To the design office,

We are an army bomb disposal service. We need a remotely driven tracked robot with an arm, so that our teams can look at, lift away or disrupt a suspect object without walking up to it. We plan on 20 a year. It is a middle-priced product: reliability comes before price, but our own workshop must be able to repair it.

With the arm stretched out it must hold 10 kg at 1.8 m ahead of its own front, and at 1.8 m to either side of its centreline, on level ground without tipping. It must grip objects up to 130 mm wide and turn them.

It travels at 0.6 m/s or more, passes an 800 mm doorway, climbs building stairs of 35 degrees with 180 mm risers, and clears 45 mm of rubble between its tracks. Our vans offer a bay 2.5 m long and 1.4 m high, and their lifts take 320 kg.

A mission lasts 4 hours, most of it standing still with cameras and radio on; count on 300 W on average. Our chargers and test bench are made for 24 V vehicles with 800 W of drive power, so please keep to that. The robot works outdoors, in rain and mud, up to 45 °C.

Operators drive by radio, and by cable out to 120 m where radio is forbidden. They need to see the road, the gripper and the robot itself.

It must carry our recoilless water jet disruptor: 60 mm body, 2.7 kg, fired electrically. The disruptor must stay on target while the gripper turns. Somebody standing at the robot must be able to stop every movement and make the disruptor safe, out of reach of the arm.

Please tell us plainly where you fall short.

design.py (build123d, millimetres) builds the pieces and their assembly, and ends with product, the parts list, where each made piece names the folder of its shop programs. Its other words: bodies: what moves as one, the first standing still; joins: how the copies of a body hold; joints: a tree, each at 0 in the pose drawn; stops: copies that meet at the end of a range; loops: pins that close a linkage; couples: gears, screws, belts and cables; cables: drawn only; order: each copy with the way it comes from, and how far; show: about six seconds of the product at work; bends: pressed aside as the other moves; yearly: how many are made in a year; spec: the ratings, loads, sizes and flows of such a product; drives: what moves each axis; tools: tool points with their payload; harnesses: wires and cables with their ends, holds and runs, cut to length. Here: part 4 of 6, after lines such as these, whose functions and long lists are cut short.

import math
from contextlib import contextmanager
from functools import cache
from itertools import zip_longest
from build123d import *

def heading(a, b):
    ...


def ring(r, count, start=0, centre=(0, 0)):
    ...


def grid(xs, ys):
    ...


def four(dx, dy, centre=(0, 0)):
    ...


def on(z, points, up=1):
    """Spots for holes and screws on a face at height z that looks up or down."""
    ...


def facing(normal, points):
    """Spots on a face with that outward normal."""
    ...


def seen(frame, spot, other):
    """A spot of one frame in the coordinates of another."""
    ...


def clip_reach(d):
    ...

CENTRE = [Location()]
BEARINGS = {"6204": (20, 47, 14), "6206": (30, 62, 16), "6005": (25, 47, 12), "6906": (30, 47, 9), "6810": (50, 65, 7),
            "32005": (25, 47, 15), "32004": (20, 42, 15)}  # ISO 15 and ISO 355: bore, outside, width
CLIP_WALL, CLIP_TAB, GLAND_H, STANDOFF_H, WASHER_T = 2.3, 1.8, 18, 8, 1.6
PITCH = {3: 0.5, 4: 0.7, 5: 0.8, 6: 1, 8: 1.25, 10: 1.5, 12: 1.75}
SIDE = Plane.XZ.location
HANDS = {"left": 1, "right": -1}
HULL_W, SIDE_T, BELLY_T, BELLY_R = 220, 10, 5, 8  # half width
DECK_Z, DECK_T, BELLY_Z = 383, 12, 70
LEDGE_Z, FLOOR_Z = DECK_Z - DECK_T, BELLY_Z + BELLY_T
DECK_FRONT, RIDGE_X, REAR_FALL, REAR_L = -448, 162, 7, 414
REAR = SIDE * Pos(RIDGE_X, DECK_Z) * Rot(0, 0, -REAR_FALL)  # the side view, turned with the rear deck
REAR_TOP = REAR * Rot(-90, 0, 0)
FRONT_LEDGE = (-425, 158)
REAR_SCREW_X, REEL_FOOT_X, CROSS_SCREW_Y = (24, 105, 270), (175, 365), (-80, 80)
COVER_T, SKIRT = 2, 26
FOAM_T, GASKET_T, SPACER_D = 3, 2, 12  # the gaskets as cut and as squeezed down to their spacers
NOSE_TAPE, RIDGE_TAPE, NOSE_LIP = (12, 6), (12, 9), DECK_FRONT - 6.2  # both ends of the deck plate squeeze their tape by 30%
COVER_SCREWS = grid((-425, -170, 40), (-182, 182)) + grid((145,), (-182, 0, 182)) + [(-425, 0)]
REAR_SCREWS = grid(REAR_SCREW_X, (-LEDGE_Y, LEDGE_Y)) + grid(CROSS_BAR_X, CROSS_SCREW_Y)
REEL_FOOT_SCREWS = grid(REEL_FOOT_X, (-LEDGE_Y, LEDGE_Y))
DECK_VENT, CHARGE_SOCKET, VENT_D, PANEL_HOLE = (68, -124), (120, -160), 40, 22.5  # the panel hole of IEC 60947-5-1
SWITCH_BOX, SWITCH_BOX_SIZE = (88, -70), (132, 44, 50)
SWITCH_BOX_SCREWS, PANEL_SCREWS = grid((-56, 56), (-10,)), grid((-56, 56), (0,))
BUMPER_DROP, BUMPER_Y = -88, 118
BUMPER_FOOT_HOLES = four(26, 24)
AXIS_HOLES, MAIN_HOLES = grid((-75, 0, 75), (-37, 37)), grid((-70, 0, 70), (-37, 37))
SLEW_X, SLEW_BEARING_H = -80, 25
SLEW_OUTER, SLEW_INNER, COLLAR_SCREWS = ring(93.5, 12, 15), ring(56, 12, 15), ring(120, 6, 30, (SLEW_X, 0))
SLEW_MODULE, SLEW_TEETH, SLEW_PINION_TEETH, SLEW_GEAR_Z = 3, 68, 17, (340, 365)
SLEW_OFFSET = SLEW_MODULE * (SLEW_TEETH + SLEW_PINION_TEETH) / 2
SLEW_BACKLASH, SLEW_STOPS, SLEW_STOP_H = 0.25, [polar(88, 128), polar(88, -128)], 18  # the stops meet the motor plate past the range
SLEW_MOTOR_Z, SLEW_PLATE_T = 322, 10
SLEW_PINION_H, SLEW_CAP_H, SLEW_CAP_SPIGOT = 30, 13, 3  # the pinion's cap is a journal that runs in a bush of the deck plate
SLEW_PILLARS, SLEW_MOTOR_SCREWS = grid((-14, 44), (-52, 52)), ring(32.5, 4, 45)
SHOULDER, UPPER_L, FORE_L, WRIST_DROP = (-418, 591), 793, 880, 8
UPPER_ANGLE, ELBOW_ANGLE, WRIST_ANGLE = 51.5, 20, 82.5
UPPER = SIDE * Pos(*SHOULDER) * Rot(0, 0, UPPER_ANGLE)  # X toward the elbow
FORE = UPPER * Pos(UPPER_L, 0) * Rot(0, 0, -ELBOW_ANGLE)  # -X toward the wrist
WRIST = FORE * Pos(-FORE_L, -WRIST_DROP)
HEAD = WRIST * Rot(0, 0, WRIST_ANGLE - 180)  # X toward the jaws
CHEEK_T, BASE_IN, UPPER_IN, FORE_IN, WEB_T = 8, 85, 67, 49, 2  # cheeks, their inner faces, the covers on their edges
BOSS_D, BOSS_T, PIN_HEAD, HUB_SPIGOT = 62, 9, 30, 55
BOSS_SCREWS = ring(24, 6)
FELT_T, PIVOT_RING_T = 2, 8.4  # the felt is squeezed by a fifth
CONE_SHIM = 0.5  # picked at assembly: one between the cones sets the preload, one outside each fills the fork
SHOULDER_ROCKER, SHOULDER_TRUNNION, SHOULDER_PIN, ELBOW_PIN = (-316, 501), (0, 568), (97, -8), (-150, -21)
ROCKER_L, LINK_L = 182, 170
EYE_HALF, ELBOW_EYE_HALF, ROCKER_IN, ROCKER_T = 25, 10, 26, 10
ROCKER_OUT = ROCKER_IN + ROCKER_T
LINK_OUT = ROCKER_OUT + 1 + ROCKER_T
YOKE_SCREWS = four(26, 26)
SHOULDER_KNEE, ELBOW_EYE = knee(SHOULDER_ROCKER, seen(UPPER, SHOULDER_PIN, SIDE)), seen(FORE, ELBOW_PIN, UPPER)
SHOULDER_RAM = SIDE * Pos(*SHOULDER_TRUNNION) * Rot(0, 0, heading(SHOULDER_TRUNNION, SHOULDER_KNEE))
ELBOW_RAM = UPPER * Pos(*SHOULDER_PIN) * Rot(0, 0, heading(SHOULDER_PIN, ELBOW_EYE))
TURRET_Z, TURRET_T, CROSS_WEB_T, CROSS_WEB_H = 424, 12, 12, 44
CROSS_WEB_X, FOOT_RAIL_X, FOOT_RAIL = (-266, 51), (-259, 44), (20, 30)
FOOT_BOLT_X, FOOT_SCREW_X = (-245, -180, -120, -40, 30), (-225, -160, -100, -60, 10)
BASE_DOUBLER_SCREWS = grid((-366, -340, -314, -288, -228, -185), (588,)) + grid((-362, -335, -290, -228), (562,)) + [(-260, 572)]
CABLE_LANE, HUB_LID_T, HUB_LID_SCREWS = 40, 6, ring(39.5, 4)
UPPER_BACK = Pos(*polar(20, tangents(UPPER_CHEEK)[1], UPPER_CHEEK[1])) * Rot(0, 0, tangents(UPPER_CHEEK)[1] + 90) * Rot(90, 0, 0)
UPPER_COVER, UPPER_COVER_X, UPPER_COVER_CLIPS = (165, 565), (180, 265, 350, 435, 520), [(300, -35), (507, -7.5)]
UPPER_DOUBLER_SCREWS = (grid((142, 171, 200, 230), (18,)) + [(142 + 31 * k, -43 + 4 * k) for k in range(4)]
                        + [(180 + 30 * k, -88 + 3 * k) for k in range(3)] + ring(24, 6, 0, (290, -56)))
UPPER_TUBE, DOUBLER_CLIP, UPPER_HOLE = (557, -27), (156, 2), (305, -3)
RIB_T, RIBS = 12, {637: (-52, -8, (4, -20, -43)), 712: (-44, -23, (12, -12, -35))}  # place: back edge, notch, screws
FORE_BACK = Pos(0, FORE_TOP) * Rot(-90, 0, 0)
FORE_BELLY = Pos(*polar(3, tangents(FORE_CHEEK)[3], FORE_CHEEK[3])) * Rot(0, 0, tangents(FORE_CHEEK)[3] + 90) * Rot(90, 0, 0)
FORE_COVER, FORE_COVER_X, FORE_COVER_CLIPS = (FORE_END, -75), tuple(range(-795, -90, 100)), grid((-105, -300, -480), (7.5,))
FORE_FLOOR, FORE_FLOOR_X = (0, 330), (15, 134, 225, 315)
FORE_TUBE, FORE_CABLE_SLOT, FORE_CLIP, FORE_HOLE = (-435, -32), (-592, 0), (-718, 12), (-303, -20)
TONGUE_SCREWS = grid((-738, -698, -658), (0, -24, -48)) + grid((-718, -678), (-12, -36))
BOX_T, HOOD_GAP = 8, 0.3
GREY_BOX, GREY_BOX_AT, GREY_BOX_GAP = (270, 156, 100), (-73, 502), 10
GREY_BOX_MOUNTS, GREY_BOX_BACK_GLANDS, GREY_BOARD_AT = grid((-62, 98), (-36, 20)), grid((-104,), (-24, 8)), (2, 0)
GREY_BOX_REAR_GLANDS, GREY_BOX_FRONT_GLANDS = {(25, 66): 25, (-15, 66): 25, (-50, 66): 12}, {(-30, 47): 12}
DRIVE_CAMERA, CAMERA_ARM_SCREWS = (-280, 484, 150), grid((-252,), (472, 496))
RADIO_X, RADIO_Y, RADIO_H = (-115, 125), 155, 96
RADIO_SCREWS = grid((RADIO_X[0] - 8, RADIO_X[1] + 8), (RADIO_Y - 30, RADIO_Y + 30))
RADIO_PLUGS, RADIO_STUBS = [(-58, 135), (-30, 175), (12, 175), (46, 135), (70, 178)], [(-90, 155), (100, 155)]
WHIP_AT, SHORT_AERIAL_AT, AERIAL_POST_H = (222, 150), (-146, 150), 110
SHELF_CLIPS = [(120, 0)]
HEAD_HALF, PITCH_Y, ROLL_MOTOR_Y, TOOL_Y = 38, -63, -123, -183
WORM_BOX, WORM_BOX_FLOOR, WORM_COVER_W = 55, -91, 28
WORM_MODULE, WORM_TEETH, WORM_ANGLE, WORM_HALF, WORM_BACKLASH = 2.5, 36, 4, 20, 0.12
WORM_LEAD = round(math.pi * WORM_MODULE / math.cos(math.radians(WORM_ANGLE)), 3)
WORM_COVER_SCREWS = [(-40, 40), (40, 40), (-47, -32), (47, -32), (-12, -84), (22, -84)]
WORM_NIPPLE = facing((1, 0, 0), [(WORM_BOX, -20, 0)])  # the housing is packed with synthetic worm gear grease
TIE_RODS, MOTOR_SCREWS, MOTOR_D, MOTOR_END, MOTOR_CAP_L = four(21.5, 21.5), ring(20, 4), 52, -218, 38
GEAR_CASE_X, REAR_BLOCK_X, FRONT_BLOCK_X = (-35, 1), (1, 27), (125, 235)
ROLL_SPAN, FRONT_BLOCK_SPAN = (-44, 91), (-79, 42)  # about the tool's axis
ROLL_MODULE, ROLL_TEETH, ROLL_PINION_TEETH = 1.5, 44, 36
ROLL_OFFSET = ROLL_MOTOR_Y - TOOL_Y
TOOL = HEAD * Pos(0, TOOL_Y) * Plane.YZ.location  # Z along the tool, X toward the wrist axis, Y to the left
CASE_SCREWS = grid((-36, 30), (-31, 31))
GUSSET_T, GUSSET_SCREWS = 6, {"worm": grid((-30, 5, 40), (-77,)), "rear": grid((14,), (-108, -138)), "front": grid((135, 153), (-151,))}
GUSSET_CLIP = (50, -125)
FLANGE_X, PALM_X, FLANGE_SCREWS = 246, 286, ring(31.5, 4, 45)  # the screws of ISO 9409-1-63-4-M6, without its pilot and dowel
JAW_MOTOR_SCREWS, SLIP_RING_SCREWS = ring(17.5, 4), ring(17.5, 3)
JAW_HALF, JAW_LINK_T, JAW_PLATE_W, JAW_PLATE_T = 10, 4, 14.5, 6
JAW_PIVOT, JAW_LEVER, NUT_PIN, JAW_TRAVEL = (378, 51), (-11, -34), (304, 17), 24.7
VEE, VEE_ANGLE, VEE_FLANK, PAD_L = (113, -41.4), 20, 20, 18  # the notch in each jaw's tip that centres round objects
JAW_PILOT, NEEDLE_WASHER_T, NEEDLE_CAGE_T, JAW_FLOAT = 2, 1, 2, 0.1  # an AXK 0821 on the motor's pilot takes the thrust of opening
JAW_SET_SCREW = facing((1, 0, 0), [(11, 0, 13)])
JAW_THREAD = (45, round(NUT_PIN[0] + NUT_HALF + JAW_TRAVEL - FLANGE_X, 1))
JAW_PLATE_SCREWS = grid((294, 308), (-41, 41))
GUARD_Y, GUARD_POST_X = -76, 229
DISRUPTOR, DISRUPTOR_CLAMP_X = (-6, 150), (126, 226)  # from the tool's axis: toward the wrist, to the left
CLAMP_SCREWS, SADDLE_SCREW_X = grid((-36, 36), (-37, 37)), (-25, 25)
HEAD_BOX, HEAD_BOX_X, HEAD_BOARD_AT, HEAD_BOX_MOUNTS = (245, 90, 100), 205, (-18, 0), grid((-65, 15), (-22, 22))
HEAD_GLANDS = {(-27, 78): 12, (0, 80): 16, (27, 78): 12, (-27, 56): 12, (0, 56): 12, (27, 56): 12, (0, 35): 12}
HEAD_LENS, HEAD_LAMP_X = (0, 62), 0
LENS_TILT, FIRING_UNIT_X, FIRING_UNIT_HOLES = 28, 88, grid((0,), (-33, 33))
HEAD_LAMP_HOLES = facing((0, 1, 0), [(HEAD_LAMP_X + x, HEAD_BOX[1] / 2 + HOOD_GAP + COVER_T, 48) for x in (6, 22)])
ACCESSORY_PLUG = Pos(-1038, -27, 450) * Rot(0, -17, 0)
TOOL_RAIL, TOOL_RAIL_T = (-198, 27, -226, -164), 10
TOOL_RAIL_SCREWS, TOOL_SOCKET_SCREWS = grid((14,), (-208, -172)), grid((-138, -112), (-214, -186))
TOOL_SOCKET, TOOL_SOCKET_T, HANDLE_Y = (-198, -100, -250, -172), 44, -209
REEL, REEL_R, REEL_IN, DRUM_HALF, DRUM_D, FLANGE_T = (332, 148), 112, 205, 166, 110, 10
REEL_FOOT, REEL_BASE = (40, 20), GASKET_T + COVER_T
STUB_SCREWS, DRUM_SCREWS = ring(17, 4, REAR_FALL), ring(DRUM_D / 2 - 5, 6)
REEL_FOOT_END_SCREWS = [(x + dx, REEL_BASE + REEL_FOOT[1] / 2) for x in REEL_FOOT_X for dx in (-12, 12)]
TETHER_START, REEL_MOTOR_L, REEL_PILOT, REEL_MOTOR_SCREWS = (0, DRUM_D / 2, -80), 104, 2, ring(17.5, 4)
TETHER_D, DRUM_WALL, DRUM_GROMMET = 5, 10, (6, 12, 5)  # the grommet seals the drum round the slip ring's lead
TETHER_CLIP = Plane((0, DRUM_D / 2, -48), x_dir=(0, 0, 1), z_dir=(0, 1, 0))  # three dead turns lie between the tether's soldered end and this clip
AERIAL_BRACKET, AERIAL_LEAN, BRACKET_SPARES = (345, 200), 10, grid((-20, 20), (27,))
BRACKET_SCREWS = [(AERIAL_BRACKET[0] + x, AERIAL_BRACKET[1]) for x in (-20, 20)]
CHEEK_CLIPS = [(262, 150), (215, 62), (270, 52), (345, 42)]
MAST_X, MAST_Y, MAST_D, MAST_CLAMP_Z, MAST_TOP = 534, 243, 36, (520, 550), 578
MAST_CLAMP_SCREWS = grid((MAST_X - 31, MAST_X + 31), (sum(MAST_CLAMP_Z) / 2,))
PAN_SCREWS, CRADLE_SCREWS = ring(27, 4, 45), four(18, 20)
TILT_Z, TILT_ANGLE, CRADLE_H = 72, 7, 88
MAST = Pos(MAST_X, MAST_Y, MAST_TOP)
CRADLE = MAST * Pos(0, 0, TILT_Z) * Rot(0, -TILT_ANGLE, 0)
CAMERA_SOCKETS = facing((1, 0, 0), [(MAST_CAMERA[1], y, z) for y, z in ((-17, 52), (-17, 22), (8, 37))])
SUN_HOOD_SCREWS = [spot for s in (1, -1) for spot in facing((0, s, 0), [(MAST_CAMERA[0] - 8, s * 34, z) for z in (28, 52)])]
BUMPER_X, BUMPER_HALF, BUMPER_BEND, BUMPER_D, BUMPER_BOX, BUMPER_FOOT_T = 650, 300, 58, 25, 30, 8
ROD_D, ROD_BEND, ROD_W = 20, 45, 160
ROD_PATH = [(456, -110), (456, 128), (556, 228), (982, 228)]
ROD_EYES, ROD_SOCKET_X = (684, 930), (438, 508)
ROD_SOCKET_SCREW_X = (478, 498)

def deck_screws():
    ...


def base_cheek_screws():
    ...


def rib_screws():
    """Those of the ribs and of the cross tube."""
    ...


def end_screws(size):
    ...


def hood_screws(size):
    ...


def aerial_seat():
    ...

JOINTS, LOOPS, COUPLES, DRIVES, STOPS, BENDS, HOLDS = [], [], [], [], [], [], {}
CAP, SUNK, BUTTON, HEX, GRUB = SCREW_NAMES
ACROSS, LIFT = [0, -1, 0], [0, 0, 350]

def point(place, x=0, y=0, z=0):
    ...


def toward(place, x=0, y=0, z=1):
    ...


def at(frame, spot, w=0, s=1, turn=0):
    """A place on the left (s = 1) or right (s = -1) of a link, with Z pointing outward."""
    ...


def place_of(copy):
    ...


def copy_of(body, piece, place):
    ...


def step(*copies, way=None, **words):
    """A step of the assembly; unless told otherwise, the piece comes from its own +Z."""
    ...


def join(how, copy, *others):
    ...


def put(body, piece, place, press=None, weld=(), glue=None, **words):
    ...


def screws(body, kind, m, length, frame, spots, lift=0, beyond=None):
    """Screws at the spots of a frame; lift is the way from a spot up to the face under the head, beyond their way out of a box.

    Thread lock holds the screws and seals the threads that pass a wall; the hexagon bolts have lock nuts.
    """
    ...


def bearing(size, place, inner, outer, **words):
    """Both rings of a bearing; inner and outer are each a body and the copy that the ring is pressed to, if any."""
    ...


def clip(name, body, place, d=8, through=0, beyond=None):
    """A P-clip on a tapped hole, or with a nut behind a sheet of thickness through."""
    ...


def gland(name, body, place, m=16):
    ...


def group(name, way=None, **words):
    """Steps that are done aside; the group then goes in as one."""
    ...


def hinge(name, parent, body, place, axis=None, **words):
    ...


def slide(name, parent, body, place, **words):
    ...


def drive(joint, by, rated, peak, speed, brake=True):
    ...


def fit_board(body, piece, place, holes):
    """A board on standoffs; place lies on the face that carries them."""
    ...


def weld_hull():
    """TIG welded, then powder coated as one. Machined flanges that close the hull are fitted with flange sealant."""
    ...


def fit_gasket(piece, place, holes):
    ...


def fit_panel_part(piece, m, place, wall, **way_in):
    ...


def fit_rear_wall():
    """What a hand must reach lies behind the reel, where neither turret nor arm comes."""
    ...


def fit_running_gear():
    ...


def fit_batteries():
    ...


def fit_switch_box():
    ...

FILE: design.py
def fit_deck():
    axis, motor = Pos(SLEW_X, 0), Pos(SLEW_X + SLEW_OFFSET, 0, SLEW_MOTOR_Z)
    with group("deck", [0, 0, 1], travel=350):
        deck = put("hull", "Deck plate", Pos(0, 0, LEDGE_Z))
        put("hull", "Bush 20x10", Pos(SLEW_X + SLEW_OFFSET, 0, LEDGE_Z), press=deck)
        put("hull", "Nose seal", Pos(DECK_FRONT - NOSE_TAPE[1], 0, LEDGE_Z), glue=deck)
        put("hull", "Ridge seal", Pos(FRONT_LEDGE[1], 0, LEDGE_Z), glue=deck)
        step(copy_of("hull", "Slew bearing outer ring", axis * Pos(0, 0, DECK_Z)), copy_of("turret", "Slew bearing inner ring", axis * Pos(0, 0, DECK_Z)))
        screws("hull", CAP, 8, 30, axis, on(DECK_Z + SLEW_BEARING_H - 8.6, SLEW_OUTER))
        gear = put("turret", "Slew gear", axis, way=[0, 0, -1])
        screws("turret", CAP, 8, 40, axis, on(SLEW_GEAR_Z[0] + 14, SLEW_INNER, -1))
        step(*[copy_of("turret", "Slew stop", axis * spot) for spot in on(SLEW_GEAR_Z[0], SLEW_STOPS, -1)])
        screws("turret", CAP, 8, 30, axis, on(SLEW_GEAR_Z[0], SLEW_STOPS, -1), SLEW_STOP_H)
        step(*[copy_of("hull", "Slew motor pillar", motor * spot) for spot in on(SLEW_PLATE_T, SLEW_PILLARS)], way=[0, 0, -1])
        with group("slew drive", [0, 0, -1]):
            put("hull", "Slew motor plate", motor)
            unit = [copy_of("hull", "Slew motor", motor), copy_of("slew pinion", "Slew motor shaft", motor)]
            step(*unit, way=[0, 0, -1])
            screws("hull", SUNK, 6, 20, motor, on(SLEW_PLATE_T, SLEW_MOTOR_SCREWS))
            pinion = put("slew pinion", "Slew pinion", motor * Pos(0, 0, 16))
            cap = put("slew pinion", "Slew pinion cap", place_of(pinion) * Pos(0, 0, SLEW_PINION_H))
            screws("slew pinion", SUNK, 6, 25, place_of(cap), CENTRE, SLEW_CAP_H)
        screws("hull", CAP, 8, 60, motor, on(0, SLEW_PILLARS, -1))
    screws("hull", SUNK, 6, 25, Location(), on(DECK_Z, deck_screws()))
    hinge("slew", "hull", "turret", axis * Pos(0, 0, DECK_Z + SLEW_BEARING_H / 2), [0, 0, 1], range=[-90, 90])
    hinge("slew pinion", "hull", "slew pinion", motor, [0, 0, 1])
    COUPLES.append({"follows": "slew pinion", "drive": "slew", "ratio": -SLEW_TEETH / SLEW_PINION_TEETH, "between": [pinion, gear]})
    drive("slew", unit, 270, 400, 8)


def fit_covers():
    top = GASKET_T + COVER_T
    fit_gasket("Front gasket", Pos(0, 0, DECK_Z), COVER_SCREWS + COLLAR_SCREWS)
    put("hull", "Front cover", Pos(0, 0, DECK_Z + top))
    screws("hull", BUTTON, 6, 12, Location(), on(DECK_Z + top, COVER_SCREWS + COLLAR_SCREWS))
    fit_gasket("Rear gasket", REAR_TOP, REAR_SCREWS + REEL_FOOT_SCREWS)
    with group("rear cover", toward(REAR_TOP)):
        put("hull", "Rear cover", REAR_TOP * Pos(0, 0, top))
        fit_panel_part("Charging socket", 22, REAR_TOP * Pos(*CHARGE_SOCKET, top), COVER_T)
        fit_panel_part("Vent", VENT_D, REAR_TOP * Pos(*DECK_VENT, top), COVER_T)  # the batteries' air comes in low in the rear wall and leaves here, after EN 62485
    screws("hull", BUTTON, 6, 12, REAR_TOP, on(top, REAR_SCREWS))
    panel = place_of("Switch box-1") * Pos(0, 0, SWITCH_BOX_SIZE[1] / 2 - 5)
    put("hull", "Switch gasket", panel * Pos(0, 0, -GASKET_T), path=[toward(panel, z=12), [0, -80, 0]])
    with group("switch panel", path=[toward(panel, z=24), [0, -80, 0]]):
        put("hull", "Switch panel", panel)
        put("hull", "Power switch", panel * Pos(0, 0, COVER_T))
        put("hull", "Panel nut M12", panel * Rot(180, 0, 0))
    screws("hull", BUTTON, 4, 8, panel, on(COVER_T, PANEL_SCREWS))


def fit_cheek(body, frame, piece, inside, s, bosses, plate=None):
    """A cheek with the bosses and the doubler that are screwed to its inner face."""
    face, inward = frame * Pos(0, 0, s * inside), toward(frame, z=-s)
    cheek = put(body, piece, face)
    holes = []
    for name, centre in bosses:
        place = at(frame, centre, -inside, -s)
        copy = put(body, name, place)
        if name == "Pivot ring":
            put(body, "Felt seal", place * Pos(0, 0, PIVOT_RING_T), glue=copy)
            put(body, "Shim 25", place * Pos(0, 0, BOSS_T + 1 - CONE_SHIM))
        holes += [(centre[0] + x, centre[1] + y) for x, y in BOSS_SCREWS]
    if plate:
        put(body, plate[0], face * Pos(0, 0, -CHEEK_T if s > 0 else 0), way=inward)
        holes += plate[1]
    screws(body, SUNK, 6, 16, face, on(s * CHEEK_T, holes, s))
    return cheek


def fit_hub(body, parent, name, frame, half, nipple):
    cone, right = half + CHEEK_T - BEARINGS["32005"][2], toward(frame, z=-1)
    with group(f"{name.lower()} hub", toward(frame)):
        hub = put(body, f"{name} hub", frame)
        bearing("32005", at(frame, (0, 0), cone), (parent, None), (body, hub))
        put(parent, f"{name} cone spacer", frame * Pos(0, 0, CONE_SHIM - cone), way=right)
        put(parent, "Shim 25", frame * Pos(0, 0, -cone), way=right)
        bearing("32005", at(frame, (0, 0), cone, -1), (parent, None), (body, hub))
        put(body, nipple, frame * facing((0, 1, 0), [(0, BOSS_D / 2, half - 12)])[0])
    return hub


def fit_arm_cover(body, piece, frame, half, xs, clips):
    with group(piece.lower(), path=[toward(frame, z=40), toward(SIDE, z=200)]):
        put(body, piece, frame)
        for name, place in clips.items():
            clip(name, body, frame * place, through=WEB_T)
    screws(body, BUTTON, 4, 8, frame, on(WEB_T, grid(xs, (-half - CHEEK_T / 2, half + CHEEK_T / 2))))


def fit_pin(body, piece, place, half):
    put(body, piece, place, travel=2 * half + 30)
    put(body, "Pin cap", at(place, (0, 0), half, -1), travel=30)
    screws(body, SUNK, 8, 20, at(place, (0, 0), half + CHEEK_T, -1), CENTRE)


def fit_pair(body, piece, place, w, way):
    step(*[copy_of(body, piece, at(place, (0, 0), w, s)) for s in (1, -1)], way=way, travel=60)


def fit_turret():
    floor = Pos(0, 0, TURRET_Z)
    hub = put("turret", "Turret hub", Pos(SLEW_X, 0, DECK_Z + SLEW_BEARING_H))
    lid = place_of(hub) * Pos(0, 0, 10)
    put("turret", "Hub lid", lid)
    screws("turret", BUTTON, 4, 12, lid, on(HUB_LID_T, HUB_LID_SCREWS))
    gland("hub", "turret", lid * Pos(0, 0, HUB_LID_T))
    put("turret", "Turret plate", floor)
    screws("turret", CAP, 8, 25, floor * Pos(SLEW_X, 0), on(0, SLEW_INNER))
    for s in (1, -1):
        rail = floor * Pos(0, -s * (BASE_IN - FOOT_RAIL[0] / 2))
        put("turret", "Foot rail", rail)
        screws("turret", CAP, 8, 40, rail, on(FOOT_RAIL[1], grid(FOOT_BOLT_X, (0,))))
    for x in CROSS_WEB_X:
        put("turret", "Cross web", floor * Pos(x, 0) * Rot(0, 0, 90))
    for hand, s in HANDS.items():
        with group(f"{hand} base cheek", toward(SIDE, z=s)):
            fit_cheek("turret", SIDE, f"{hand.title()} base cheek", BASE_IN, s, [("Pivot ring", SHOULDER), ("Base boss", SHOULDER_ROCKER)],
                      ("Base doubler", BASE_DOUBLER_SCREWS))
        screws("turret", SUNK, 6, 20, SIDE, on(s * (BASE_IN + CHEEK_T), base_cheek_screws(), s))
        clip(f"{hand} web", "turret", floor * Pos(CROSS_WEB_X[0], -s * (CABLE_LANE + clip_reach(8)), CROSS_WEB_H) * Rot(0, 0, -90 * s))
    clip("rear web", "turret", floor * Pos(CROSS_WEB_X[1], -CABLE_LANE - clip_reach(8), CROSS_WEB_H) * Rot(0, 0, -90))
    clip("shelf", "turret", floor * Pos(*SHELF_CLIPS[0]), 6)


def fit_upper_arm():
    body = "upper arm"
    bosses = [("Pivot ring", (UPPER_L, 0)), ("Short boss", SHOULDER_PIN)]
    with group(body, toward(UPPER, 1, 0, 0)):
        cheeks = []
        for hand, s in reversed(HANDS.items()):
            with group(f"{hand} upper arm cheek", toward(SIDE, z=s)):
                cheeks.append(fit_cheek(body, UPPER, f"{hand.title()} upper arm cheek", UPPER_IN, s, bosses, ("Upper arm doubler", UPPER_DOUBLER_SCREWS)))
                clip(f"{hand} doubler", body, at(UPPER, DOUBLER_CLIP, CHEEK_T - UPPER_IN, -s, -90))
            if s < 0:
                hub = fit_hub(body, "turret", "Shoulder", UPPER * Rot(0, 0, -40), UPPER_IN, "Grease nipple")
                put(body, "Upper arm cross tube", UPPER * Pos(*UPPER_TUBE))
                for piece, x in zip(("Lower rib", "Upper rib"), RIBS):
                    put(body, piece, UPPER * Plane((x + RIB_T / 2, 0, 0), x_dir=(0, 0, 1), z_dir=(-1, 0, 0)).location, way=ACROSS)
            screws(body, SUNK, 6, 16, UPPER, on(s * (UPPER_IN + CHEEK_T), rib_screws(), s))
        join("press", hub, *cheeks)
        fit_arm_cover(body, "Upper arm cover", UPPER * UPPER_BACK, UPPER_IN, UPPER_COVER_X,
                      {f"upper {k}": Pos(*spot) * Rot(0, 0, 90) * Rot(180, 0, 0) for k, spot in enumerate(UPPER_COVER_CLIPS, 1)})
    fit_pin("turret", "Shoulder pin", UPPER, BASE_IN)
    hinge("shoulder", "turret", body, UPPER, range=[-28, 127])


def fit_forearm():
    """The forearm comes in with the elbow actuator pinned to it."""
    body, eye = "forearm", ELBOW_RAM * Pos(math.dist(SHOULDER_PIN, ELBOW_EYE), 0)
    with group(body, toward(UPPER, 0, 1, 0)):
        cheeks = []
        for hand, s in reversed(HANDS.items()):
            with group(f"{hand} forearm cheek", toward(SIDE, z=s)):
                cheeks.append(fit_cheek(body, FORE, f"{hand.title()} forearm cheek", FORE_IN, s, [("Forearm boss", ELBOW_PIN)]))
            if s < 0:
                hub = fit_hub(body, "upper arm", "Elbow", FORE * Rot(0, 0, 15), FORE_IN, "Long grease nipple")
                put(body, "Forearm cross tube", FORE * Pos(*FORE_TUBE) * Rot(0, 0, 30))
            screws(body, SUNK, 6, 16, FORE, on(s * (FORE_IN + CHEEK_T), ring(24, 6, 30, FORE_TUBE), s))
        join("press", hub, *cheeks)
        down = toward(FORE, 0, -1, 0)
        unit = [copy_of("elbow actuator", "Elbow actuator", ELBOW_RAM), copy_of("elbow rod", "Elbow actuator rod", eye)]
        with group("elbow drive", down):
            step(*unit)
            for s in (1, -1):
                put("elbow actuator", "Bush 20x25", at(ELBOW_RAM, (0, 0), 0, s), press=unit[0])
                put("elbow rod", "Bush 20x10", at(eye, (0, 0), 0, s), press=unit[1])
        fit_pair(body, "Shim 20", eye, ELBOW_EYE_HALF, down)
        fit_pin(body, "Forearm pin", eye, FORE_IN)
        fit_arm_cover(body, "Forearm cover", FORE * FORE_BACK, FORE_IN, FORE_COVER_X,
                      {f"fore {k}": Pos(*spot) * Rot(0, 0, -90) * Rot(180, 0, 0) for k, spot in enumerate(FORE_COVER_CLIPS, 1)})
    fit_pin("upper arm", "Elbow pin", FORE, UPPER_IN)
    hinge("elbow", "upper arm", body, FORE, [0, 1, 0], range=[0, 150])
    fit_ram("elbow", "upper arm", ELBOW_RAM, body, eye)
    drive("elbow", unit, 480, 590, 6)  # 13 kN, 16 kN at peak, on the least lever of 37 mm; it is 151 mm in mid range


def fit_ram(name, parent, frame, pushed, eye):
    hinge(f"{name} actuator", parent, f"{name} actuator", frame)
    slide(f"{name} rod", f"{name} actuator", f"{name} rod", frame)
    LOOPS.append({"between": [f"{name} rod", pushed], "at": point(eye), "axis": ACROSS})

def fit_linkage():
    """The shoulder's links share their pin in the upper arm with the elbow actuator."""
    rocker, ahead, up = "shoulder rocker", toward(UPPER, 0, 1, 0), [0, 0, 1]
    lever = SIDE * Pos(*SHOULDER_ROCKER) * Rot(0, 0, heading(SHOULDER_ROCKER, SHOULDER_KNEE))
    joint = SIDE * Pos(*SHOULDER_KNEE) * Rot(0, 0, heading(SHOULDER_KNEE, seen(UPPER, SHOULDER_PIN, SIDE)))
    with group(rocker, toward(lever, 1, 0, 0)):
        hub = put(rocker, "Rocker hub", lever)
        for s in (1, -1):
            put(rocker, "Bush 20x25", at(lever, (0, 0), ROCKER_OUT - 25, s), press=hub)
            plate = put(rocker, "Shoulder rocker", lever * Pos(0, 0, ROCKER_IN if s > 0 else -ROCKER_OUT), press=hub, way=toward(lever, z=s))
            put(rocker, "Bush 20x10", at(lever, (ROCKER_L, 0), ROCKER_IN, s), press=plate)
    fit_pair("turret", "Shim 20", lever, ROCKER_OUT, toward(lever, 1, 0, 0))
    fit_pin("turret", "Base pin", lever, BASE_IN)
    hinge(rocker, "turret", rocker, lever)
    for hand, s in HANDS.items():
        body, frame = f"{hand} shoulder link", at(joint, (0, 0), LINK_OUT - ROCKER_T, s)
        with group(body, [1, 0, 0]):
            bar = put(body, "Shoulder link", frame)
            for x in (0, LINK_L):
                put(body, "Bush 20x10", frame * Pos(x, 0), press=bar)
        hinge(body, rocker, body, frame * Pos(0, 0, ROCKER_T / 2))
        LOOPS.append({"between": [body, "upper arm"], "at": point(frame, LINK_L, 0, ROCKER_T / 2), "axis": ACROSS})
    fit_pair("upper arm", "Eye spacer", ELBOW_RAM, EYE_HALF + 0.1, ahead)
    fit_pair("upper arm", "Shim 20", ELBOW_RAM, LINK_OUT, ahead)
    fit_pin("upper arm", "Upper arm pin", ELBOW_RAM, UPPER_IN)
    with group("shoulder drive", path=[toward(SHOULDER_RAM, -120, 0, 0), [100, 0, 200]]):
        eye = SHOULDER_RAM * Pos(math.dist(SHOULDER_TRUNNION, SHOULDER_KNEE), 0)
        unit = [copy_of("shoulder actuator", "Shoulder actuator", SHOULDER_RAM), copy_of("shoulder rod", "Shoulder actuator rod", eye)]
        step(*unit, *[copy_of("shoulder actuator", f"Shoulder actuator {part}", SHOULDER_RAM) for part in ("gearbox", "motor", "brake")])
        yoke = put("shoulder actuator", "Trunnion yoke", SHOULDER_RAM * Plane.YZ.location, travel=260)
        screws("shoulder actuator", CAP, 8, 50, place_of(yoke), on(18, YOKE_SCREWS))
        head = put("shoulder rod", "Rod eye", eye, way=toward(eye, 1, 0, 0))
        for s in (1, -1):
            put("shoulder rod", "Bush 20x25", at(eye, (0, 0), 0, s), press=head)
            put("shoulder actuator", "Bush 20x25", at(SHOULDER_RAM, (0, 0), BASE_IN - 26, s), press=yoke)
    for s in (1, -1):
        put("turret", "Trunnion pin", at(SIDE, SHOULDER_TRUNNION, BASE_IN + CHEEK_T, s))
        screws("turret", SUNK, 6, 16, at(SIDE, SHOULDER_TRUNNION, BASE_IN + CHEEK_T, s), on(8, BOSS_SCREWS))
    for w in (EYE_HALF, ROCKER_OUT):
        fit_pair(rocker, "Shim 20", joint, w, up)
    put(rocker, "Shoulder knee pin", joint)
    for s in (1, -1):
        put(rocker, "Circlip 20", at(joint, (0, 0), LINK_OUT + 0.2, s), travel=10)
    fit_ram("shoulder", "turret", SHOULDER_RAM, rocker, joint)
    drive("shoulder", unit, 900, 1130, 6)  # 20 kN, 25 kN at peak, on the least lever of 45 mm; it is 103 mm in mid range


def fit_box_ends(body, name, frame, size):
    """The front end lies at +X of the frame. Gives the outer faces of both ends."""
    faces = {}
    for end, s in (("front", 1), ("rear", -1)):
        place = frame * Plane.YZ.offset(size[0] / 2 - BOX_T if s > 0 else -size[0] / 2).location
        put(body, name[end], place, way=toward(frame, s, 0, 0), travel=30)
        faces[end] = place * Pos(0, 0, BOX_T if s > 0 else 0)
    screws(body, BUTTON, 4, 16, frame, end_screws(size))
    return faces


GREY_CASE = SIDE * Pos(*GREY_BOX_AT, BASE_IN + CHEEK_T + GREY_BOX_GAP)


def fit_turret_equipment():
    floor, cheek = Pos(0, 0, TURRET_Z), SIDE * Pos(0, 0, BASE_IN + CHEEK_T)
    with group("drive camera", ACROSS):
        put("turret", "Camera arm", cheek)
        camera = put("turret", "Drive camera", cheek * Pos(*DRIVE_CAMERA[:2], 20) * Rot(0, 0, 180))
        screws("turret", CAP, 4, 16, place_of(camera), on(-10, grid((6, 22), (0,)), -1))
        put("turret", "Lens glass", place_of(camera) * Pos(86, 0, 37) * Rot(0, 90, 0), glue=camera)  # the camera is sold with it
    step(*[copy_of("turret", "Washer M6", cheek * spot) for spot in on(20, CAMERA_ARM_SCREWS)])
    screws("turret", CAP, 6, 30, cheek, on(20, CAMERA_ARM_SCREWS), WASHER_T)
    step(*[copy_of("turret", "Box spacer", GREY_CASE * spot) for spot in on(-GREY_BOX_GAP, GREY_BOX_MOUNTS)])
    with group("grey box", ACROSS):
        base = put("turret", "Grey box base", GREY_CASE)
        faces = fit_box_ends("turret", {"front": "Grey box aft end", "rear": "Grey box fore end"}, GREY_CASE, GREY_BOX)
        put("turret", "Grey box seal", GREY_CASE, glue=base)
        for name, (spot, m) in zip(("box shoulder", "box trunk", "box radio"), GREY_BOX_REAR_GLANDS.items()):
            gland(name, "turret", faces["front"] * Pos(*spot), m)
        gland("box camera", "turret", faces["rear"] * on(0, GREY_BOX_FRONT_GLANDS, -1)[0], 12)
        for name, spot in zip(("box arm", "box elbow"), on(0, GREY_BOX_BACK_GLANDS, -1)):
            gland(name, "turret", GREY_CASE * spot)
    screws("turret", SUNK, 6, 25, GREY_CASE, on(BOX_T, GREY_BOX_MOUNTS))
    fit_board("turret", "Axis board", GREY_CASE * Pos(*GREY_BOARD_AT, BOX_T), AXIS_HOLES)
    put("turret", "Radio", floor)
    screws("turret", BUTTON, 5, 12, floor, on(4, RADIO_SCREWS))
    step(*[copy_of("turret", "Round plug", floor * spot) for spot in on(RADIO_H + 6, RADIO_PLUGS)])
    for piece, spot in zip(("Short stub aerial", "Long stub aerial"), on(RADIO_H + 6, RADIO_STUBS)):
        put("turret", piece, floor * spot)
    put("turret", "Whip aerial", floor * Pos(*WHIP_AT))
    put("turret", "Short aerial", floor * Pos(*SHORT_AERIAL_AT))


def close_box(body, piece, frame, size):
    put(body, piece, frame)
    screws(body, BUTTON, 4, 10, frame, hood_screws(size))


HEAD_CASE = HEAD * Plane((HEAD_BOX_X, TOOL_Y + FRONT_BLOCK_SPAN[0], 0), x_dir=(1, 0, 0), z_dir=(0, -1, 0)).location


def fit_wrist_motor(name, rotor, y, face, rod, turn=0):
    """A gear motor that four tie rods and a cap hold on its pilot."""
    place = HEAD * Pos(face, y) * Plane.YZ.location
    unit = [copy_of("head", f"{name} motor", place), copy_of(rotor, f"{name} motor shaft", place * Rot(0, 0, turn))]
    step(*unit, way=toward(place, z=-1))
    cap = HEAD * Pos(MOTOR_END + 8, y) * Plane.YZ.location * Rot(180, 0, 0)
    step(*[copy_of("head", f"Tie rod M5x{rod}", cap * spot) for spot in on(MOTOR_CAP_L + 6, TIE_RODS)])
    put("head", "Motor cap", cap)
    step(*[copy_of("head", "Nut M5", cap * spot) for spot in on(MOTOR_CAP_L, TIE_RODS)])
    return unit


def fit_wrist_pitch():
    axis = HEAD * Pos(0, PITCH_Y) * Plane.YZ.location
    housing = put("head", "Worm housing", HEAD)
    put("head", "Grease nipple", HEAD * WORM_NIPPLE[0])
    shaft = copy_of("forearm", "Wrist shaft", WRIST)
    phase = -90 - (90 - WRIST_ANGLE) * WORM_TEETH  # a gap of the worm faces a tooth of the wheel
    worm = copy_of("worm", "Worm", axis * Rot(0, 0, phase))
    bearing("32004", axis * Pos(0, 0, -42), ("worm", worm), ("head", housing))
    bearing("6906", HEAD * Pos(0, 0, -34), ("forearm", None), ("head", housing))
    with group("worm wheel", ACROSS):
        step(shaft)
        put("forearm", "Key 8x7x40", WRIST * Pos(11, 0) * Rot(0, 90, 0), press=shaft)
        wheel = put("forearm", "Worm wheel", WRIST)
        for s in (1, -1):
            put("forearm", "Shim 30", at(WRIST, (0, 0), 24, s))
    with group("worm cover", ACROSS):
        cover = put("head", "Worm cover", HEAD)
        bearing("6906", at(HEAD, (0, 0), -34, -1), ("forearm", None), ("head", cover))
    screws("head", SUNK, 5, 16, HEAD, on(HEAD_HALF, WORM_COVER_SCREWS))
    for s, wall in ((1, cover), (-1, housing)):
        put("head", "Wrist seal", at(HEAD, (0, 0), 34, s), press=wall)
        put("forearm", "Seal sleeve", at(WRIST, (0, 0), 34, s))
    step(worm, lead=WORM_LEAD, at=point(axis), travel=110)
    bearing("32004", axis * Pos(0, 0, 27), ("worm", worm), ("head", housing))
    put("head", "Shim 35", axis * Pos(0, 0, 42))
    put("head", "Worm end cap", axis * Pos(0, 0, WORM_BOX))
    screws("head", BUTTON, 5, 12, axis, on(WORM_BOX + 5, TIE_RODS))
    unit = fit_wrist_motor("Pitch", "worm", PITCH_Y, -WORM_BOX, 208, phase)
    hinge("wrist pitch", "forearm", "head", HEAD, range=[-82, 98])
    hinge("worm", "head", "worm", axis, toward(axis))
    COUPLES.append({"follows": "worm", "drive": "wrist pitch", "ratio": WORM_TEETH, "between": [worm, wheel]})
    drive("wrist pitch", unit, 110, 150, 15)  # 7.5 N m x 36 x 0.42


def fit_wrist_roll():
    back = toward(TOOL, z=-1)
    spindle = copy_of("hand", "Roll spindle", TOOL)
    rear = put("head", "Rear bearing block", TOOL)
    put("head", "Roll tube", TOOL * Pos(0, 0, REAR_BLOCK_X[1] - 3))
    front = put("head", "Front bearing block", TOOL)
    _, outer = bearing("6810", TOOL * Pos(0, 0, FRONT_BLOCK_X[1] - 7), ("hand", spindle), ("head", None))
    join("glue", outer, front)
    bearing("6005", TOOL * Pos(0, 0, REAR_BLOCK_X[0]), ("hand", spindle), ("head", rear), way=back)
    step(spindle, travel=280)
    put("hand", "Key 6x6x14", TOOL * Pos(9, 0, -9) * Rot(0, 90, 0), press=spindle)
    gear = put("hand", "Roll gear", TOOL * Pos(0, 0, -19), way=back)
    put("hand", "Circlip 25", TOOL * Pos(0, 0, -20.2), way=back)
    phase = 180 / ROLL_PINION_TEETH
    shaft = TOOL * Pos(ROLL_OFFSET, 0, -19) * Rot(0, 0, phase)
    with group("roll drive", back):
        put("head", "Roll gear case", TOOL)
        unit = fit_wrist_motor("Roll", "roll pinion", ROLL_MOTOR_Y, GEAR_CASE_X[0], 225, phase)
        screws("head", BUTTON, 5, 16, TOOL * Pos(ROLL_OFFSET, 0), on(GEAR_CASE_X[0] + 10, MOTOR_SCREWS))
        pinion = put("roll pinion", "Roll pinion", shaft)
        put("roll pinion", "Roll pinion cap", shaft * Pos(0, 0, 18))
        screws("roll pinion", SUNK, 4, 12, shaft, CENTRE, 22)
    screws("head", CAP, 5, 45, TOOL, on(GEAR_CASE_X[0], CASE_SCREWS, -1))
    fit_slip_ring("head", "hand", TOOL * on(GEAR_CASE_X[0], [(0, 0)], -1)[0], spindle)
    hinge("wrist roll", "head", "hand", TOOL * Pos(0, 0, 120), toward(TOOL))
    hinge("roll pinion", "head", "roll pinion", shaft, toward(TOOL))
    COUPLES.append({"follows": "roll pinion", "drive": "wrist roll", "ratio": -ROLL_TEETH / ROLL_PINION_TEETH, "between": [pinion, gear]})
    drive("wrist roll", unit, 28, 42, 30)


def fit_slip_ring(body, other, place, shaft):
    rotor = copy_of(other, "Slip ring rotor", place)
    step(copy_of(body, "Slip ring", place), rotor, travel=60)
    join("glue", rotor, shaft)
    screws(body, BUTTON, 4, 10, place, on(3, SLIP_RING_SCREWS))


def fit_gripper():
    flange, plane, back = TOOL * Pos(0, 0, FLANGE_X), HEAD * Pos(0, TOOL_Y), toward(TOOL, z=-1)
    with group("gripper", toward(TOOL)):
        put("hand", "Palm", TOOL)
        step(copy_of("hand", "Thrust bearing housing washer", flange * Pos(0, 0, 30)),
             copy_of("jaw screw", "Thrust bearing shaft washer", flange * Pos(0, 0, 24)), way=back)
        with group("jaw drive", back):
            unit = [copy_of("hand", "Jaw motor", flange), copy_of("jaw screw", "Jaw motor shaft", flange)]
            step(*unit)
            step(copy_of("hand", "Needle bearing housing washer", flange * Pos(0, 0, JAW_PILOT)),
                 copy_of("jaw screw", "Needle bearing shaft washer", flange * Pos(0, 0, JAW_PILOT + NEEDLE_WASHER_T)))
            screw = put("jaw screw", "Jaw screw", flange)
            screws("jaw screw", GRUB, 5, 8, flange, JAW_SET_SCREW)
        screws("hand", CAP, 4, 40, TOOL, on(PALM_X - 6, JAW_MOTOR_SCREWS))
    screws("hand", CAP, 6, 30, TOOL, on(PALM_X - 19, FLANGE_SCREWS))
    nut = put("jaw nut", "Jaw nut", plane * Pos(NUT_PIN[0], 0), way=toward(TOOL))
    stop = put("jaw screw", "Jaw screw stop", flange * Pos(0, 0, JAW_THREAD[1]))
    screws("jaw screw", SUNK, 4, 12, place_of(stop), CENTRE, 4)
    STOPS.append({"joint": "gripper", "at": JAW_TRAVEL, "between": [nut, stop]})
    slide("gripper", "hand", "jaw nut", plane * Pos(NUT_PIN[0], 0), range=[0, JAW_TRAVEL])
    hinge("jaw screw", "hand", "jaw screw", flange, toward(TOOL))
    COUPLES.append({"follows": "jaw screw", "drive": "gripper", "ratio": -360 / PITCH[12], "between": [screw, nut]})
    drive("gripper", unit, 2100, 3000, 2.5, brake=False)
    for name, turn in (("inner", 0), ("outer", 180)):
        side, body = plane * Rot(turn, 0, 0), f"{name} jaw"
        pivot = side * Pos(*JAW_PIVOT)
        put("jaw nut", "Link pin", side * Pos(*NUT_PIN, -14), press=nut)
        with group(body, toward(TOOL)):
            jaw = put(body, "Jaw", pivot)
            for s in (1, -1):
                flank = pivot * Pos(*VEE) * Rot(0, 0, -s * VEE_ANGLE)
                put(body, "Jaw pad", flank * facing((0, -1, 0), [(s * (VEE_FLANK - PAD_L / 2 - 0.4), 0, 0)])[0], glue=jaw)
            put(body, "Link pin", pivot * Pos(*JAW_LEVER, -14), press=jaw)
            for s in (1, -1):
                put(body, "Jaw bush", at(pivot, (0, 0), JAW_HALF, s), press=jaw)
            put("hand", "Jaw pivot", pivot)
        hinge(body, "hand", body, pivot)
        for s, face in ((1, "upper"), (-1, "lower")):
            bar = f"{name} {face} jaw link"
            put(bar, "Jaw link", at(side, NUT_PIN, JAW_HALF + 0.2, s))
            hinge(bar, "jaw nut", bar, at(side, NUT_PIN, JAW_HALF + 2, s))
            LOOPS.append({"between": [bar, body], "at": point(pivot, *JAW_LEVER, s * (JAW_HALF + 2)), "axis": ACROSS})
    for s in (1, -1):
        plate = at(plane, (0, 0), JAW_PLATE_W, s)
        put("hand", "Palm plate", plate)
        screws("hand", SUNK, 5, 16, plate, on(JAW_PLATE_T, JAW_PLATE_SCREWS))
        screws("hand", SUNK, 6, 16, plate, on(JAW_PLATE_T, grid(JAW_PIVOT[:1], (-JAW_PIVOT[1], JAW_PIVOT[1]))))


def fit_guard():
    post = TOOL * Pos(FRONT_BLOCK_SPAN[1], 0, GUARD_POST_X)
    rod = TOOL * Pos(GUARD_Y - TOOL_Y, 0, GUARD_POST_X)
    put("head", "Guard rod", rod * Pos(0, 0, 12))
    put("head", "Nut M6", rod * Pos(0, 0, -11.2))
    put("head", "Guard post", post, path=[toward(TOOL, z=20), toward(TOOL, 80, 0, 0)])
    screws("head", BUTTON, 5, 16, post, facing((1, 0, 0), [(9, y, 0) for y in (-28, 28)]))
    put("head", "Nut M6", rod * Pos(0, 0, 6), travel=30)


def fit_head_equipment():
    with group("head box", toward(HEAD_CASE)):
        base = put("head", "Head box base", HEAD_CASE)
        faces = fit_box_ends("head", {"front": "Head box front end", "rear": "Head box rear end"}, HEAD_CASE, HEAD_BOX)
        put("head", "Head box seal", HEAD_CASE, glue=base)
        for name, (spot, m) in zip(("head pitch", "head trunk", "head accessory", "head roll", "head jaws", "head lamp", "head firing"), HEAD_GLANDS.items()):
            gland(name, "head", faces["rear"] * on(0, [spot], -1)[0], m)
        unit = put("head", "Firing unit", HEAD_CASE * Pos(FIRING_UNIT_X, 0, BOX_T))
        screws("head", BUTTON, 4, 10, place_of(unit), on(3, FIRING_UNIT_HOLES))
        lens = faces["front"] * Pos(*HEAD_LENS, -BOX_T)
        put("head", "Head camera", lens, path=[toward(lens, z=-34), toward(HEAD_CASE, z=80)])
        screws("head", BUTTON, 4, 16, lens, on(BOX_T, four(17, 17)))
    screws("head", SUNK, 6, 16, HEAD_CASE, on(BOX_T, HEAD_BOX_MOUNTS))
    fit_board("head", "Axis board", HEAD_CASE * Pos(*HEAD_BOARD_AT, BOX_T), AXIS_HOLES)
    barrel = TOOL * Pos(*DISRUPTOR)
    middle = barrel * Pos(0, 0, sum(DISRUPTOR_CLAMP_X) / 2)
    saddle = put("head", "Disruptor saddle", middle * Rot(0, 0, 180), way=ACROSS)
    screws("head", CAP, 8, 80, middle, facing((0, 1, 0), [(0, -44, x) for x in SADDLE_SCREW_X]))
    tool = copy_of("head", "Disruptor", barrel)
    step(tool, copy_of("head", "Disruptor nozzle", barrel), way=ACROSS)
    join("clamp", tool, saddle, put("head", "Disruptor clamp", middle, way=ACROSS))
    screws("head", CAP, 6, 35, middle, facing((0, 1, 0), [(y, 24, x) for x, y in CLAMP_SCREWS]))
    rail = HEAD * Pos(0, 0, -HEAD_HALF - TOOL_RAIL_T)
    with group("tool holder", [0, 1, 0]):
        put("head", "Tool socket", rail)
        put("head", "Tool rail", rail)
        screws("head", CAP, 6, 25, rail, on(TOOL_RAIL_T, TOOL_SOCKET_SCREWS))
        put("head", "Tool handle", rail * Pos(0, HANDLE_Y), way=toward(TOOL, z=-1))
        put("head", "Clamp knob", rail * facing((0, -1, 0), [(-180, HANDLE_Y - 17, -15)])[0])
    screws("head", CAP, 6, 20, rail, on(0, TOOL_RAIL_SCREWS, -1))


def fit_head():
    with group("head", toward(FORE, -1, 0, 0), travel=250):
        fit_wrist_pitch()
        with group("roll unit", toward(HEAD, 0, -1, 0)):
            fit_wrist_roll()
        for hand, s in HANDS.items():
            put("head", f"{hand.title()} gusset", HEAD * Pos(0, 0, s * HEAD_HALF), way=toward(HEAD, z=s))
            screws("head", SUNK, 6, 16, HEAD, on(s * (HEAD_HALF + GUSSET_T), sum(GUSSET_SCREWS.values(), []), s))
            put("forearm", f"{hand.title()} wrist plate", WRIST * Pos(0, 0, s * (HEAD_HALF + 1)), way=toward(HEAD, z=s))
        clip("gusset", "head", at(HEAD, GUSSET_CLIP, HEAD_HALF + GUSSET_T, -1))
        fit_guard()
        fit_gripper()
        fit_head_equipment()
    for s in (1, -1):
        screws("forearm", SUNK, 6, 16, FORE, on(s * (FORE_IN + CHEEK_T), TONGUE_SCREWS, s))
    clip("fore side", "forearm", at(FORE, FORE_CLIP, FORE_IN + CHEEK_T, -1, 90))


def close_head():
    fit_arm_cover("forearm", "Forearm floor", FORE * FORE_BELLY, FORE_IN, FORE_FLOOR_X, {})
    with group("head hood", toward(HEAD_CASE)):
        put("head", "Head box hood", HEAD_CASE)
        foot = HEAD_CASE * HEAD_LAMP_HOLES[0] * Pos(-6, 0)
        lamp = put("head", "Lamp", foot)
        screws("head", BUTTON, 4, 8, foot, on(-COVER_T, grid((6, 22), (0,)), -1))
        put("head", "Lens glass", foot * Pos(86, 0, 39) * Rot(0, 90, 0), glue=lamp)  # the lamp is sold with it
    screws("head", BUTTON, 4, 10, HEAD_CASE, hood_screws(HEAD_BOX))
    put("head", "Accessory plug", ACCESSORY_PLUG, way=[-1, 0, 0])


def fit_bumper():
    level = REAR * Pos(0, BUMPER_DROP)
    aft = toward(REAR, 1, 0, 0)
    feet = [level * Plane((REAR_L, 0, s * BUMPER_Y), x_dir=(0, 0, 1), z_dir=(1, 0, 0)).location for s in (1, -1)]
    with group("bumper", aft):  # MIG welded
        arms = [put("hull", "Bumper arm", level * Pos(0, 0, s * BUMPER_Y), weld=[put("hull", "Bumper foot", foot)], way=aft) for s, foot in zip((1, -1), feet)]
        put("hull", "Bumper hoop", level * Pos(BUMPER_X, 0) * Rot(-90, 0, 0), weld=arms, way=aft)
    for foot in feet:
        screws("hull", CAP, 8, 25, foot, on(BUMPER_FOOT_T, BUMPER_FOOT_HOLES))
        step(*[copy_of("hull", "Nut M8", foot * spot) for spot in on(-BELLY_T, BUMPER_FOOT_HOLES, -1)], travel=30)


def fit_trailing_rod():
    level, up = REAR * Pos(0, BUMPER_DROP), toward(REAR_TOP)
    put("hull", "Rod socket", level * Rot(-90, 0, 0), way=ACROSS)
    screws("hull", CAP, 6, 40, level, on(BUMPER_Y - BUMPER_BOX / 2, grid(ROD_SOCKET_SCREW_X, (0,)), -1))
    rod = put("hull", "Trailing rod", REAR * Pos(0, 0, ROD_W), way=up)
    put("hull", "Tube plug", REAR * facing((1, 0, 0), [(*ROD_PATH[-1], ROD_W)])[0], press=rod)
    put("hull", "Tube plug", REAR * facing((0, -1, 0), [(*ROD_PATH[0], ROD_W)])[0], press=rod)
    screws("hull", CAP, 6, 40, level, on(ROD_W + 18, [(ROD_PATH[0][0], 0)]))
    for spot in facing((0, 1, 0), [(x, ROD_PATH[-1][1] + ROD_D / 2, ROD_W) for x in ROD_EYES]):
        put("hull", "Tether eye", REAR * spot)
        put("hull", "Nut M6", REAR * spot * on(-ROD_D, [(0, 0)], -1)[0], travel=30)


def fit_reel():
    axis = REAR * Pos(*REEL)
    for x in REEL_FOOT_X:
        put("hull", "Reel foot", REAR_TOP * Pos(x, 0, REEL_BASE))
    screws("hull", CAP, 6, 35, REAR_TOP, on(REEL_BASE + REEL_FOOT[1], REEL_FOOT_SCREWS))
    with group("reel", toward(REAR_TOP)):
        drum = put("reel", "Reel drum", axis)
        put("reel", "Drum grommet", axis * facing((0, 1, 0), [TETHER_START])[0] * Pos(0, 0, -DRUM_WALL), press=drum, travel=30)
        for hand, s in reversed(HANDS.items()):
            face = at(axis, (0, 0), DRUM_HALF, s)
            with group(f"{hand} reel end", toward(face)):
                flange = put("reel", "Reel motor flange" if s > 0 else "Reel flange", face)
                put("reel", "Bush 20x10", face * Pos(0, 0, REEL_PILOT), press=flange)
                if s > 0:  # the motor turns with the drum, about its own shaft, which is keyed into the stub
                    unit = [copy_of("hull", "Reel motor shaft", face * Rot(0, 0, REAR_FALL)), copy_of("reel", "Reel motor", face)]
                    step(*unit, way=toward(face, z=-1))
                    screws("reel", SUNK, 4, 16, face, on(FLANGE_T, REEL_MOTOR_SCREWS))
                put("reel", "Reel thrust washer", face * Pos(0, 0, FLANGE_T))
                stub = put("hull", "Reel stub", at(axis, (0, 0), 0, s, REAR_FALL))
                if s < 0:
                    fit_slip_ring("reel", "hull", face * Rot(180, 0, 0), stub)
            screws("reel", SUNK, 5, 16, face, on(FLANGE_T, DRUM_SCREWS))
        clip("tether", "reel", axis * TETHER_CLIP.location, TETHER_D)
        join("clamp", put("reel", "Tether", axis, in_place="wound"), HOLDS["tether"]["by"])
    for hand, s in HANDS.items():
        put("hull", f"{hand.title()} reel cheek", REAR * Pos(0, 0, s * REEL_IN), way=toward(REAR, z=s))
        screws("hull", SUNK, 6, 20, REAR, on(s * (REEL_IN + CHEEK_T), REEL_FOOT_END_SCREWS, s))
        screws("hull", SUNK, 5, 16, axis, on(s * (REEL_IN + CHEEK_T), STUB_SCREWS, s))
    hinge("reel", "hull", "reel", axis)
    drive("reel", unit, 1.6, 1.8, 1000, brake=False)  # it winds in with 16 to 28 N at 1 m/s and more, and is drawn off with about 5 N
    bracket = REAR * Pos(*AERIAL_BRACKET, REEL_IN + CHEEK_T)
    put("hull", "Aerial bracket", bracket)
    heads = on(REEL_IN + CHEEK_T + 20, BRACKET_SCREWS)
    step(*[copy_of("hull", "Washer M6", REAR * spot) for spot in heads])
    screws("hull", CAP, 6, 30, REAR, heads, WASHER_T)
    screws("hull", BUTTON, 6, 12, bracket, on(20, BRACKET_SPARES))
    step(*[copy_of("hull", piece, bracket * aerial_seat()) for piece in ("Video transmitter", "Video aerial")])
    for name, spot, d, turn in zip(("cheek camera", "camera foot", "pan foot", "cheek tether"), CHEEK_CLIPS, (8, 8, 6, 6), (150, 140, 90, 90)):
        clip(name, "hull", at(REAR, spot, REEL_IN + CHEEK_T, -1, turn), d)


def fit_mast():
    with group("mast", [0, 1, 0]):
        clamp = put("hull", "Mast clamp", Pos(MAST_X, MAST_Y, MAST_CLAMP_Z[0]))
        with group("pan and tilt unit", [0, 0, 1]):
            post = put("hull", "Mast", MAST)
            unit = [copy_of("hull", "Pan base", MAST), copy_of("pan", "Pan housing", MAST), copy_of("tilt", "Tilt cradle", CRADLE)]
            step(*unit)
            screws("hull", BUTTON, 5, 12, MAST, on(-6, PAN_SCREWS, -1))
        join("clamp", post, clamp)
        screws("hull", CAP, 6, 25, place_of(clamp), facing((1, 0, 0), [(12, 31, 15)]))
    screws("hull", CAP, 6, 30, SIDE, on(6 - MAST_Y, MAST_CLAMP_SCREWS, -1))
    camera = CRADLE * Pos(0, 0, CRADLE_H)
    put("tilt", "Mast camera", camera)
    screws("tilt", CAP, 5, 45, camera, on(40, CRADLE_SCREWS))
    put("tilt", "Sun hood", camera)
    screws("tilt", BUTTON, 4, 8, camera, SUN_HOOD_SCREWS)
    step(*[copy_of("tilt", "Round plug", camera * spot) for spot in CAMERA_SOCKETS])
    hinge("camera pan", "hull", "pan", MAST * Pos(0, 0, 28), [0, 0, 1], range=[-180, 180])
    hinge("camera tilt", "pan", "tilt", CRADLE, [0, 1, 0], range=[TILT_ANGLE - 45, TILT_ANGLE + 90])
    drive("camera pan", unit[:2], 3, 5, 30, brake=False)  # both worms lock themselves
    drive("camera tilt", unit[1:], 3, 5, 30, brake=False)


weld_hull()
fit_bumper()
fit_switch_box()
fit_rear_wall()
fit_running_gear()
fit_batteries()
fit_deck()
fit_covers()
fit_turret()
fit_upper_arm()
fit_forearm()
fit_linkage()
fit_head()
fit_turret_equipment()
close_head()
close_box("turret", "Grey box hood", GREY_CASE, GREY_BOX)
fit_trailing_rod()
fit_reel()
fit_mast()


# ---------------------------------------------------------------- wiring
# Rails, all 24 V from the two batteries through the 100 A breaker and isolator in the rear wall, which also carries the branch breakers:
#   traction, 2 x 20 A, 2 x 50 A at peak: contactor, traction controller, both track motors with their brakes and encoders
#   VM, 15 A breaker, then the main board's relay: the reel's bridge, and along the trunk the bridges and brakes of the three axis boards;
#     the boards limit their sum to 12 A, and each brake lead has a resettable fuse
#   VL, 6 A breaker and power switch: controllers, radio, cameras, lamp, pan and tilt unit, 4.3 A in all; each lead that leaves a board has a
#     resettable fuse of its own, and each board makes its own 5 V for the sensors
#   ARMED, from VL through the stop button, a 0.5 A fuse and the arming key: its own pair of the trunk, to the firing unit in the head box
#   CHARGE, 10 A breaker: the charging socket
# The stop button lies in series with the coils of the contactor and the relay, with VM's precharge and with ARMED; without them every brake closes.
# The relay closes only on a precharged VM, and a VM that stays up after a stop bars the next start.
# The firing unit keeps the disruptor's lead shorted until the key is turned and the control box sends both its arm and its fire command.
# Axis board 1 (hull) drives the slew, 2 (head) wrist pitch, wrist roll, jaws and lamp, 3 (grey box) shoulder and elbow.
HARNESSES = []
CUT_LENGTHS = {
    "Battery link": [69.5],
    "Battery plus": [195],
    "Battery minus": [265, 145, 465, 210],
    "Breaker link": [240, 145, 400, 120],
    "Contactor link": [74],
    "Main supply": [110, 145, 125],
    "Left track motor": [420],
    "Right track motor": [420],
    "Traction bus": [340],
    "Hull trunk": [245],
    "Camera socket": [440],
    "Pan socket": [455],
    "Tether socket": [480],
    "Slew motor": [370],
    "Panel": [340, 150, 205, 355, 250, 145, 175, 100, 175, 115],
    "Slew trunk": [250, 590, 175, 79, 325, 185],
    "Shoulder actuator": [185, 280, 102],
    "Drive camera": [260, 59],
    "Radio": [135, 225, 720],
    "Command aerial": [500],
    "Video aerial": [330],
    "Radio bridge": [165],
    "Elbow actuator": [165, 130, 455, 185],
    "Arm trunk": [175, 190, 455, 340, 220, 350, 205, 190, 260, 330, 25, 275, 25, 155],
    "Wrist pitch motor": [205, 545],
    "Wrist roll motor": [160, 475],
    "Jaw feed": [100, 335],
    "Jaw motor": [290],
    "Head camera": [65],
    "Lamp": [245, 290],
    "Accessory lead": [205, 310],
    "Firing unit": [180],
    "Firing lead": [220, 240],
    "Camera feed": [305, 106, 125],
    "Pan and tilt unit": [300, 305],
    "Mast camera": [690],
    "Zoom": [490],
    "Video lead": [480],
    "Video transmitter": [540],
    "Reel lead": [330, 225],
    "Tether start": [81],
    "Reel motor": [420],
}
HULL_BOARD, HEAD_BOARD, ARM_BOARD, MAIN = "Axis board-1", "Axis board-2", "Axis board-3", "Main board-1"
BUS = [("VL", "red", 1.2), ("GND", "black", 1.2), ("CANH", "white", 0.05), ("CANL", "blue", 0.05)]
CAMERA = [("VL", "red", 0.2), ("GND", "black", 0.2), ("VIDEO1", "yellow", 0.02), ("GND", "grey", 0.02)]
TETHER = [("DATA+", "white", 0.05), ("DATA-", "blue", 0.05), ("PICTURE+", "yellow", 0.02), ("PICTURE-", "grey", 0.02)]
REEL_MOTOR = [("REELA", "red", 1.8), ("REELB", "black", 1.8)]
BUS_CABLE, SIX_CORES, MOTOR_CABLE = ("4x0.34 twisted pair PUR cable", 6), ("6x0.25 twisted pair PUR cable", 6), ("2x0.75+6x0.25 robot cable", 6)
TRUNK_CABLE, ACTUATOR_CABLE = ("2x2.5+8x0.25 twisted pair robot cable", 8), ("2x2.5+6x0.25 twisted pair robot cable", 8)
